**Product**
An open ball bearing that carries a turning shaft in a fixed housing.

**Who needs it and why**
- Builders of gearboxes, pumps and electric motors.
- They want one ready-to-mount unit that takes side load and some end thrust, with no play to set on site.

**What it fits**
- Envelope to ISO 15: bore 30 mm, outside 62 mm, width 16 mm. Normal-class limits to ISO 492.
- Shaft seat 30 k5, with a shoulder of at least 35.6 mm diameter.
- Housing seat 62 H7, with a shoulder opening of at most 56.4 mm diameter.
- Corner fillets on shaft and housing up to 1.0 mm.

**Loads and duty**
- Static radial load: 10 kN.
- Thrust: 5 kN, either way.
- Life: 4,000 h for 90% of units, at 3,000 r/min under 2 kN radial load.
- Top speed: 10,000 r/min with oil, in either direction.
- Radial play before mounting: normal class of ISO 5753, 0.005 to 0.020 mm.
- Axial float before mounting: under 0.2 mm.

**Environment**
- -20 to 100 °C, including hot gear oil.
- The host machine supplies the lubricant and keeps dirt out.
- The unit is not taken apart in service.

**Range**
- Closed versions will follow in the same envelope. They should share as many pieces with this one as possible.

**Making it**
- 500,000 a year.
- We are a rolling-bearing works.
- We have no plates for lapping balls, and no full-radius tool for turning inside a bore.

The designer's answer:

**What the loads ask for**

The envelope is fixed, so the design is about what goes into the 16 mm between bore and outside, measured radially.

- Life: 4,000 h at 3,000 r/min is 720 million turns. At 2 kN that needs a dynamic rating of 2 × 720^(1/3) = 17.9 kN.
- Static load: with nine balls, the heaviest-loaded one takes about 5 × 10,000 / 9 = 5,560 N.
- Thrust comes from both sides, so both flanks of both raceways must be whole all the way round.

**One row, two whole grooves**

| Choice | Option | Result |
|---|---|---|
| Type | One row in deep grooves | Chosen: thrust both ways in one unit |
| | Two angular-contact rows | One row takes thrust one way only. A pair leaves 8 mm per row, less than the 9.525 mm ball |
| | Filling slot, for more balls | The slot must open the 6 mm shoulder gap to almost a ball's diameter. It cuts away flanks that thrust needs |
| Balls | Nine of 9.525 mm | Chosen: 5,100 h |
| | Nine of 8.731 mm | Rating 16.7 kN, 3,200 h: fails |
| | Eight of 10.319 mm | Carries enough, but thins the outer ring behind its groove from 3.0 to 2.6 mm |
| Cage | Two pressed steel halves | Chosen |
| | Machined brass | Nine pockets to cut per bearing, 4.5 million a year |
| | Moulded polyamide | Light and in one piece, but hot gear oil ages it |

The balls run on a 46.5 mm pitch circle. Dynamic rating is 1.3 × 59.9 × 9^(2/3) × 9.525^1.8 = 19.5 kN. Static rating is 13.8 × 9 × 9.525² = 11.3 kN, which I rate at 11.2 kN.

**Getting nine balls in without a slot**

The inner ring is pushed 5 mm aside. The 6 mm gap between shoulders becomes 11 mm on the wide side, and the balls drop in there. Nine touching balls span 8 × 23.6° = 189° between the end centres, just over half a turn. The outer ring must therefore spring about 0.15 mm oval as the inner ring is centred. A tenth ball would make the span 213° and the spring over 1 mm, too much to ask of a hardened ring. Once the balls are spread at 40°, the rings can't come apart.

**Grooves: close enough for little float**

The groove radii are 4.95 mm inside and 5.0 mm outside, 0.52 and 0.525 of the ball. Together they exceed the ball's diameter by 0.425 mm. Axial float is close to √(4 × 0.425 × play): 0.14 mm at the nominal 0.012 mm play, and 0.18 mm at 0.020 mm. Radii of 0.53 in both rings would give 0.21 mm and miss the limit.

The grooves are 1.62 mm deep inside and 1.92 mm outside. Their flanks end 48° and 52° from the groove bottom. At 5 kN thrust I estimate a contact angle near 23°, with the contact's edge near 42°, so it stays on the flank.

**Ends: seats, corners and the later shield**

The bore has 1.5 mm corner radii. The outside has 1.25 mm radii, each followed by a 10° taper that ends 2.2 mm from the face and leads the ring into its housing.

Each end of the outer ring has a recess for the closed versions: 54 mm mouth, 2.3 mm deep, undercut behind a 0.9 mm lip. One outer ring then serves the whole range.

**A cage that rides on the balls**

Without a cage, neighbouring balls would rub with their surfaces moving in opposite directions. Each pocket is 0.15 mm larger in radius than its ball, so the balls centre the cage. Its 4.2 mm band runs from 42.3 to 50.7 mm diameter and clears the shoulders by 1.05 mm inside and 0.75 mm outside.

It turns at (1 - 9.525/46.5)/2 = 0.40 of shaft speed, about 4,000 r/min at most. Hoop stress from its own spin is below 1 MPa, so 0.8 mm soft strip is enough for that.

Nine rivets join the halves in the flats between pockets. Welding could throw spatter into finished raceways.

**Materials and processes**

| Piece | Count | Material | Process | What it asks of the shape |
|---|---|---|---|---|
| Outer ring | 1 | 100Cr6, 62 HRC | Forge, turn from both ends, harden, grind faces, outside and raceway | Grinding stock. Recesses and corners finished on the lathe |
| Inner ring | 1 | 100Cr6, 62 HRC | Same, with bore and shoulders ground | Plain through bore, and a groove open to a formed wheel |
| Ball | 9 | 100Cr6 | Bought, ISO 3290 grade G10 | Standard 3/8 inch size |
| Cage half | 2, alike | DC01 strip | Blank, press, trim, pierce, tumble | One thickness, rounded bends, no undercut |
| Rivet | 9 | C10C wire | Cold head, tumble, set in the cage | Soft steel, short heads |

The balls are the only bought pieces, since we can't lap them. They come sorted into gauges. The outer raceway is roughed with a grooving blade, as we have no full-radius tool for bores, and gets its true form in grinding.

**Order of assembly**

1. Gauge both raceways and pick the ball gauge that gives the wanted play.
2. Lay the inner ring in the outer, push it aside and feed in nine balls.
3. Spring the outer ring, centre the inner and spread the balls.
4. Press nine rivets into one cage half, where their necks hold them.
5. Bring the plain half in from one side and the riveted half from the other.
6. Form all the second heads in one stroke.
7. Wash, check play and noise, and oil.

**Check against the brief**

| Target | Verdict |
|---|---|
| Envelope and limits | Met: 30 × 62 × 16 mm, ground within ISO 492 |
| Shoulders | Met: the flat faces run from 33 to 39.2 mm inside and 54.3 to 59.1 mm outside, so both shoulders bear |
| 1.0 mm fillets | Met, even on the narrowest outer rings. Grinding the faces shortens the turned outer corner, which with its taper measures 1.44 mm radially. At the lowest limit of 15.88 mm wide, 0.06 mm is gone from each face and √(2 × 1.25 × 0.06) = 0.39 mm from the corner, so 1.05 mm is left. A 1.1 mm radius would leave 0.95 mm and miss by 0.05 mm |
| 10 kN static | Met: 11.2 kN |
| 5 kN thrust | To be tested |
| 4,000 h | Met by calculation where the mounted bearing keeps some play: (19.5/2)³ million turns, about 5,100 h. Not shown where a tight shaft fit preloads the balls |
| 10,000 r/min | To be tested; I estimate a limit near 15,000 r/min with oil |
| Radial play | Met: 0.012 mm, by choice of balls |
| Axial float | Met: 0.18 mm at the loosest play |
| -20 to 100 °C, gear oil | Met: rings tempered at 180 °C, steel cage |
| Shared pieces | Met for the rings, balls and cage; the shield is still to be designed |

**Weak spots, accepted or still open**

- Grinding scatter is as large as the play itself, so every bearing depends on gauging and matched balls.
- The tightest shaft fit can take more than the play: 0.021 mm interference × 30/37 = 0.017 mm at the raceway, against 0.012 mm nominal and 0.005 mm at the least. That leaves up to 0.012 mm of preload, before the inner ring warms. This is open: life and running heat must be worked out with it before release. If they fall short, we must ask the buyer for a looser shaft seat or a larger play class.
- The cage reaches 5.71 mm from the mid-plane and the shield seat is at 5.70 mm. A shield must be dished outward.
- The cage blank has little margin for trimming, and the strip may thin to about 0.72 mm. Both are still to be tested in the press.
- Each ring has its own forging. One nested forging for both would save steel.

design.py (build123d, millimetres) builds the pieces and their assembly, and ends with product, the parts list, where each made piece names the folder of its shop programs. Its other words: bodies: what moves as one, the first standing still; joins: how the copies of a body hold; joints: a tree, each at 0 in the pose drawn; couples: gears, screws, belts and cables; order: each copy with the way it comes from, and how far; show: about six seconds of the product at work; set: formed after fitting; planet: wheels on a carrier; part_of: the larger machine; carries: the load of its use; yearly: how many are made in a year; spec: the ratings, loads, sizes and flows of such a product; turn: leaves its place by turning; aside: pushed off its place meanwhile.

FILE: design.py
"""Open single-row deep groove ball bearing with a riveted ribbon cage."""
from math import radians, tan

from build123d import *


BORE, OUTSIDE, WIDTH = 30, 62, 16  # ISO 15, 6206: for a 30 k5 shaft and a 62 H7 housing
BORE_TOL, OUTSIDE_TOL, WIDTH_TOL = 0.01, 0.013, 0.12  # ISO 492, normal class: how far each may be under size
FACE = WIDTH / 2

# Balls and raceways
BALLS = 9
BALL_D = 9.525  # 3/8 inch, ISO 3290 grade G10, bought lapped and sorted into gauges
PITCH_D = 46.5
PLAY = 0.012  # radial clearance, normal class of ISO 5753, set by the choice of ball gauge
INNER_GROOVE_R, OUTER_GROOVE_R = 4.95, 5.0  # 0.52 and 0.525 of the ball
INNER_RACE_D = PITCH_D - BALL_D - PLAY / 2
OUTER_RACE_D = PITCH_D + BALL_D + PLAY / 2
PITCH_R = PITCH_D / 2
SPACING = 360 / BALLS

# Outer ring
OUTER_SHOULDER_D = 52.2
OUTER_CORNER_R = 1.25  # as turned: 1.05 is left, radially, on the narrowest ground ring
LEAD_IN, LEAD_IN_ANGLE = 2.2, 10  # taper between each corner and the ground outside
RECESS_D, RECESS_DEPTH, LIP = 54, 2.3, 0.9  # seat for the shield of closed versions
LIP_CHAMFER = 0.15
UNDERCUT_ANGLE, UNDERCUT_R = 35, 0.5  # groove behind the lip

# Inner ring
INNER_SHOULDER_D = 40.2
BORE_CORNER_R = 1.5
SHOULDER_CHAMFER = 0.5

# Cage
STRIP = 0.8
BAND = 4.2
POCKET_R = BALL_D / 2 + 0.15
BEND_R = 1.2  # between pocket and flat
RIVET_HOLE_D = 1.5
HEAD_D, HEAD_H = 2.4, 0.7  # of the rivets
NECK_D, NECK_H = RIVET_HOLE_D + 0.08, 0.6  # under the first head: a press fit in one cage half

BALL_PLACES = PolarLocations(PITCH_R, BALLS)
RIVET_PLACES = PolarLocations(PITCH_R, BALLS, start_angle=SPACING / 2)


def make_outer_ring():
    shoulder, mouth, rim = OUTER_SHOULDER_D / 2, RECESS_D / 2, OUTSIDE / 2
    corner = (rim - LEAD_IN * tan(radians(LEAD_IN_ANGLE)), FACE)
    undercut = (mouth + (RECESS_DEPTH - LIP) * tan(radians(UNDERCUT_ANGLE)), FACE - RECESS_DEPTH)
    with BuildPart() as ring:
        with BuildSketch(Plane.XZ) as section:
            Polygon((shoulder, 0), (rim, 0), (rim, FACE - LEAD_IN), corner, (mouth, FACE), (mouth, FACE - LIP),
                    undercut, (shoulder, FACE - RECESS_DEPTH), align=None)
            fillet(section.vertices().sort_by_distance(corner)[0], OUTER_CORNER_R)
            fillet(section.vertices().sort_by_distance(undercut)[0], UNDERCUT_R)
            chamfer(section.vertices().sort_by_distance((mouth, FACE))[0], LIP_CHAMFER)
            mirror(about=Plane.XZ)  # the same recess on the far side
            with Locations((OUTER_RACE_D / 2 - OUTER_GROOVE_R, 0)):
                Circle(OUTER_GROOVE_R, mode=Mode.SUBTRACT)
        revolve(axis=Axis.Z)
    return ring.part


def make_inner_ring():
    with BuildPart() as ring:
        with BuildSketch(Plane.XZ) as section:
            with Locations((BORE / 2, 0)):
                Rectangle((INNER_SHOULDER_D - BORE) / 2, WIDTH, align=(Align.MIN, Align.CENTER))
            fillet(section.vertices().group_by(Axis.X)[0], BORE_CORNER_R)
            chamfer(section.vertices().group_by(Axis.X)[-1], SHOULDER_CHAMFER)
            with Locations((INNER_RACE_D / 2 + INNER_GROOVE_R, 0)):
                Circle(INNER_GROOVE_R, mode=Mode.SUBTRACT)
        revolve(axis=Axis.Z)
    return ring.part


def make_ball():
    with BuildPart() as ball:
        Sphere(BALL_D / 2)
    return ball.part


def cage_form(pocket, rise):
    """A plate with a pocket at each ball, whose top is the cage's ball side (rise 0) or its outside (rise STRIP)."""
    flats = Plane.XY.offset(rise)
    with BuildPart() as form:
        with BALL_PLACES:
            add(pocket)
        split(bisect_by=flats)
        with BuildSketch(flats):
            Circle(PITCH_R + BALL_D)
        extrude(amount=-FACE)
        feet = form.faces().filter_by(flats).sort_by(Axis.Z)[-1].inner_wires().edges()
        fillet(feet, BEND_R + STRIP - rise)
    return form.part


def make_cage_half():
    ball_side, outside = (cage_form(Sphere(POCKET_R + rise), rise) for rise in (0, STRIP))
    with BuildPart() as cage:
        with BuildSketch():
            Circle(PITCH_R + BAND / 2)
            Circle(PITCH_R - BAND / 2, mode=Mode.SUBTRACT)
            with RIVET_PLACES:
                Circle(RIVET_HOLE_D / 2, mode=Mode.SUBTRACT)
        extrude(amount=FACE)
        add(outside, mode=Mode.INTERSECT)
        add(ball_side, mode=Mode.SUBTRACT)
    return cage.part


def make_rivet():
    """As set: the neck is tight in the upper cage half; the shank fills the lower one's hole and has a second head."""
    with BuildPart() as rivet:
        with BuildSketch(Plane.XZ):
            with BuildLine():
                Polyline((HEAD_D / 2, STRIP), (NECK_D / 2, STRIP), (NECK_D / 2, STRIP - NECK_H), (RIVET_HOLE_D / 2, 0),
                         (RIVET_HOLE_D / 2, -STRIP), (HEAD_D / 2, -STRIP))
                head = TangentArc((0, STRIP + HEAD_H), (HEAD_D / 2, STRIP), tangent=(1, 0))
                mirror(head, about=Plane.XZ)
                Line((0, STRIP + HEAD_H), (0, -STRIP - HEAD_H))
            make_face()
        revolve(axis=Axis.Z)
    return rivet.part


CENTRE = Vector(0, 0, OUTSIDE / 2)
STAND = Plane(CENTRE, x_dir=(0, -1, 0), z_dir=(-1, 0, 0)).location

if __name__ == "__main__":
    ball, cage_half, rivet = make_ball(), make_cage_half(), make_rivet()
    assembly = Compound(children=[
        STAND * make_outer_ring(),  # Outer ring-1
        STAND * make_inner_ring(),  # Inner ring-1
        *[STAND * place * ball for place in BALL_PLACES],  # Ball
        STAND * cage_half,  # Cage half-1
        STAND * Rot(180, 0, 0) * cage_half,  # Cage half-2
        *[STAND * place * rivet for place in RIVET_PLACES],  # Rivet
    ])

AXIS = [1, 0, 0]
NUMBERS = range(1, BALLS + 1)
RIVETS = [f"Rivet-{n}" for n in NUMBERS]
BALL_AT = {n: (STAND * place).position for n, place in zip(NUMBERS, BALL_PLACES)}
CAGE_RATIO = (1 - BALL_D / PITCH_D) / 2
STATIC_RATING = 11200  # N, radial
CRESCENT = 5  # the inner ring is pushed this far aside to take the balls
BALL_TURN = {n: ((n - 1) * SPACING + 180) % 360 - 180 for n in NUMBERS}  # from the crescent's wide side

product = {
    "name": "Open deep groove ball bearing 6206",
    "yearly": 500000,
    "pieces": {
        "Outer ring": {"folder": "outer_ring", "material": "bearing steel 100Cr6", "finish": "ground steel"},
        "Inner ring": {"folder": "inner_ring", "material": "bearing steel 100Cr6", "finish": "ground steel"},
        "Ball": {"bought": f"BALL {BALL_D}", "material": "bearing steel 100Cr6", "finish": "polished steel"},
        "Cage half": {"folder": "cage_half", "material": "steel DC01", "finish": "bright steel"},
        "Rivet": {"folder": "rivet", "material": "cold-heading steel C10C", "finish": "bright steel", "set": True},
    },
    "bodies": {
        "outer ring": ["Outer ring-1"],
        "inner ring": ["Inner ring-1"],
        "cage": ["Cage half-1", "Cage half-2", *RIVETS],
        **{f"ball {n}": [f"Ball-{n}"] for n in NUMBERS},
    },
    "joins": [*[[rivet, "Cage half-1", "press"] for rivet in RIVETS],
              *[[rivet, half, "stake"] for rivet in RIVETS for half in ("Cage half-1", "Cage half-2")]],
    "joints": [
        # The inner ring runs on the balls, with PLAY across and 0.14 along the axis: a hinge
        {"name": "shaft", "type": "hinge", "on": "outer ring", "moves": "inner ring", "at": CENTRE, "axis": AXIS},
        # The cage rides on the balls and touches neither ring: a hinge on the outer ring
        {"name": "orbit", "type": "hinge", "on": "outer ring", "moves": "cage", "at": CENTRE, "axis": AXIS},
        # A ball can turn any way in its pocket: a hinge about its rolling axis
        *[{"name": f"spin {n}", "type": "hinge", "on": "cage", "moves": f"ball {n}", "at": BALL_AT[n], "axis": AXIS}
          for n in NUMBERS],
    ],
    "couples": [
        {"follows": "orbit", "drive": "shaft", "ratio": CAGE_RATIO, "friction": True, "planet": True,
         "between": ["Ball-1", "Inner ring-1"]},
        *[{"follows": f"spin {n}", "drive": "orbit", "ratio": -OUTER_RACE_D / BALL_D, "friction": True, "planet": True,
           "between": [f"Ball-{n}", "Outer ring-1"]} for n in NUMBERS],
    ],
    "order": [
        {"put": ["Outer ring-1"]},
        {"put": ["Inner ring-1"], "from": [-1, 0, 0], "travel": 20},
        # All balls go into the crescent, the outer ring is sprung 0.15 oval to centre the inner, and the balls
        # are then spread: here each is fed and turned to its place in turn
        *[{"put": [f"Ball-{n}"], "turn": {"at": CENTRE, "axis": AXIS, "angle": BALL_TURN[n]},
           "aside": {"Inner ring-1": [0, CRESCENT, 0]}, "path": [[0, CRESCENT / 2, 0], [-20, 0, 0]]}
          for n in sorted(NUMBERS, key=lambda n: -abs(BALL_TURN[n]))],
        {"put": ["Cage half-2"], "from": [1, 0, 0], "travel": 20},
        # The rivets are pressed into one half beforehand. Their points find the other half's holes and line it up,
        # and one stroke then sets all the second heads
        {"group": "riveted half", "steps": [{"put": ["Cage half-1"]}, {"put": RIVETS, "from": [-1, 0, 0], "travel": 10}]},
        {"put": ["@riveted half"], "from": [-1, 0, 0], "travel": 20},
    ],
    "part_of": "gearbox, pump or motor",
    "carries": [{"on": ["Inner ring-1"], "newtons": STATIC_RATING}],
    "spec": {"size": [WIDTH, OUTSIDE, OUTSIDE], "grams": 195,
             "loads": [{"on": "Inner ring-1", "newtons": STATIC_RATING / 2, "way": AXIS}]},  # greatest thrust
    "show": [{"move": {"shaft": 900}, "seconds": 4, "steady": True}, {"move": {"shaft": 540}, "seconds": 2}],
}
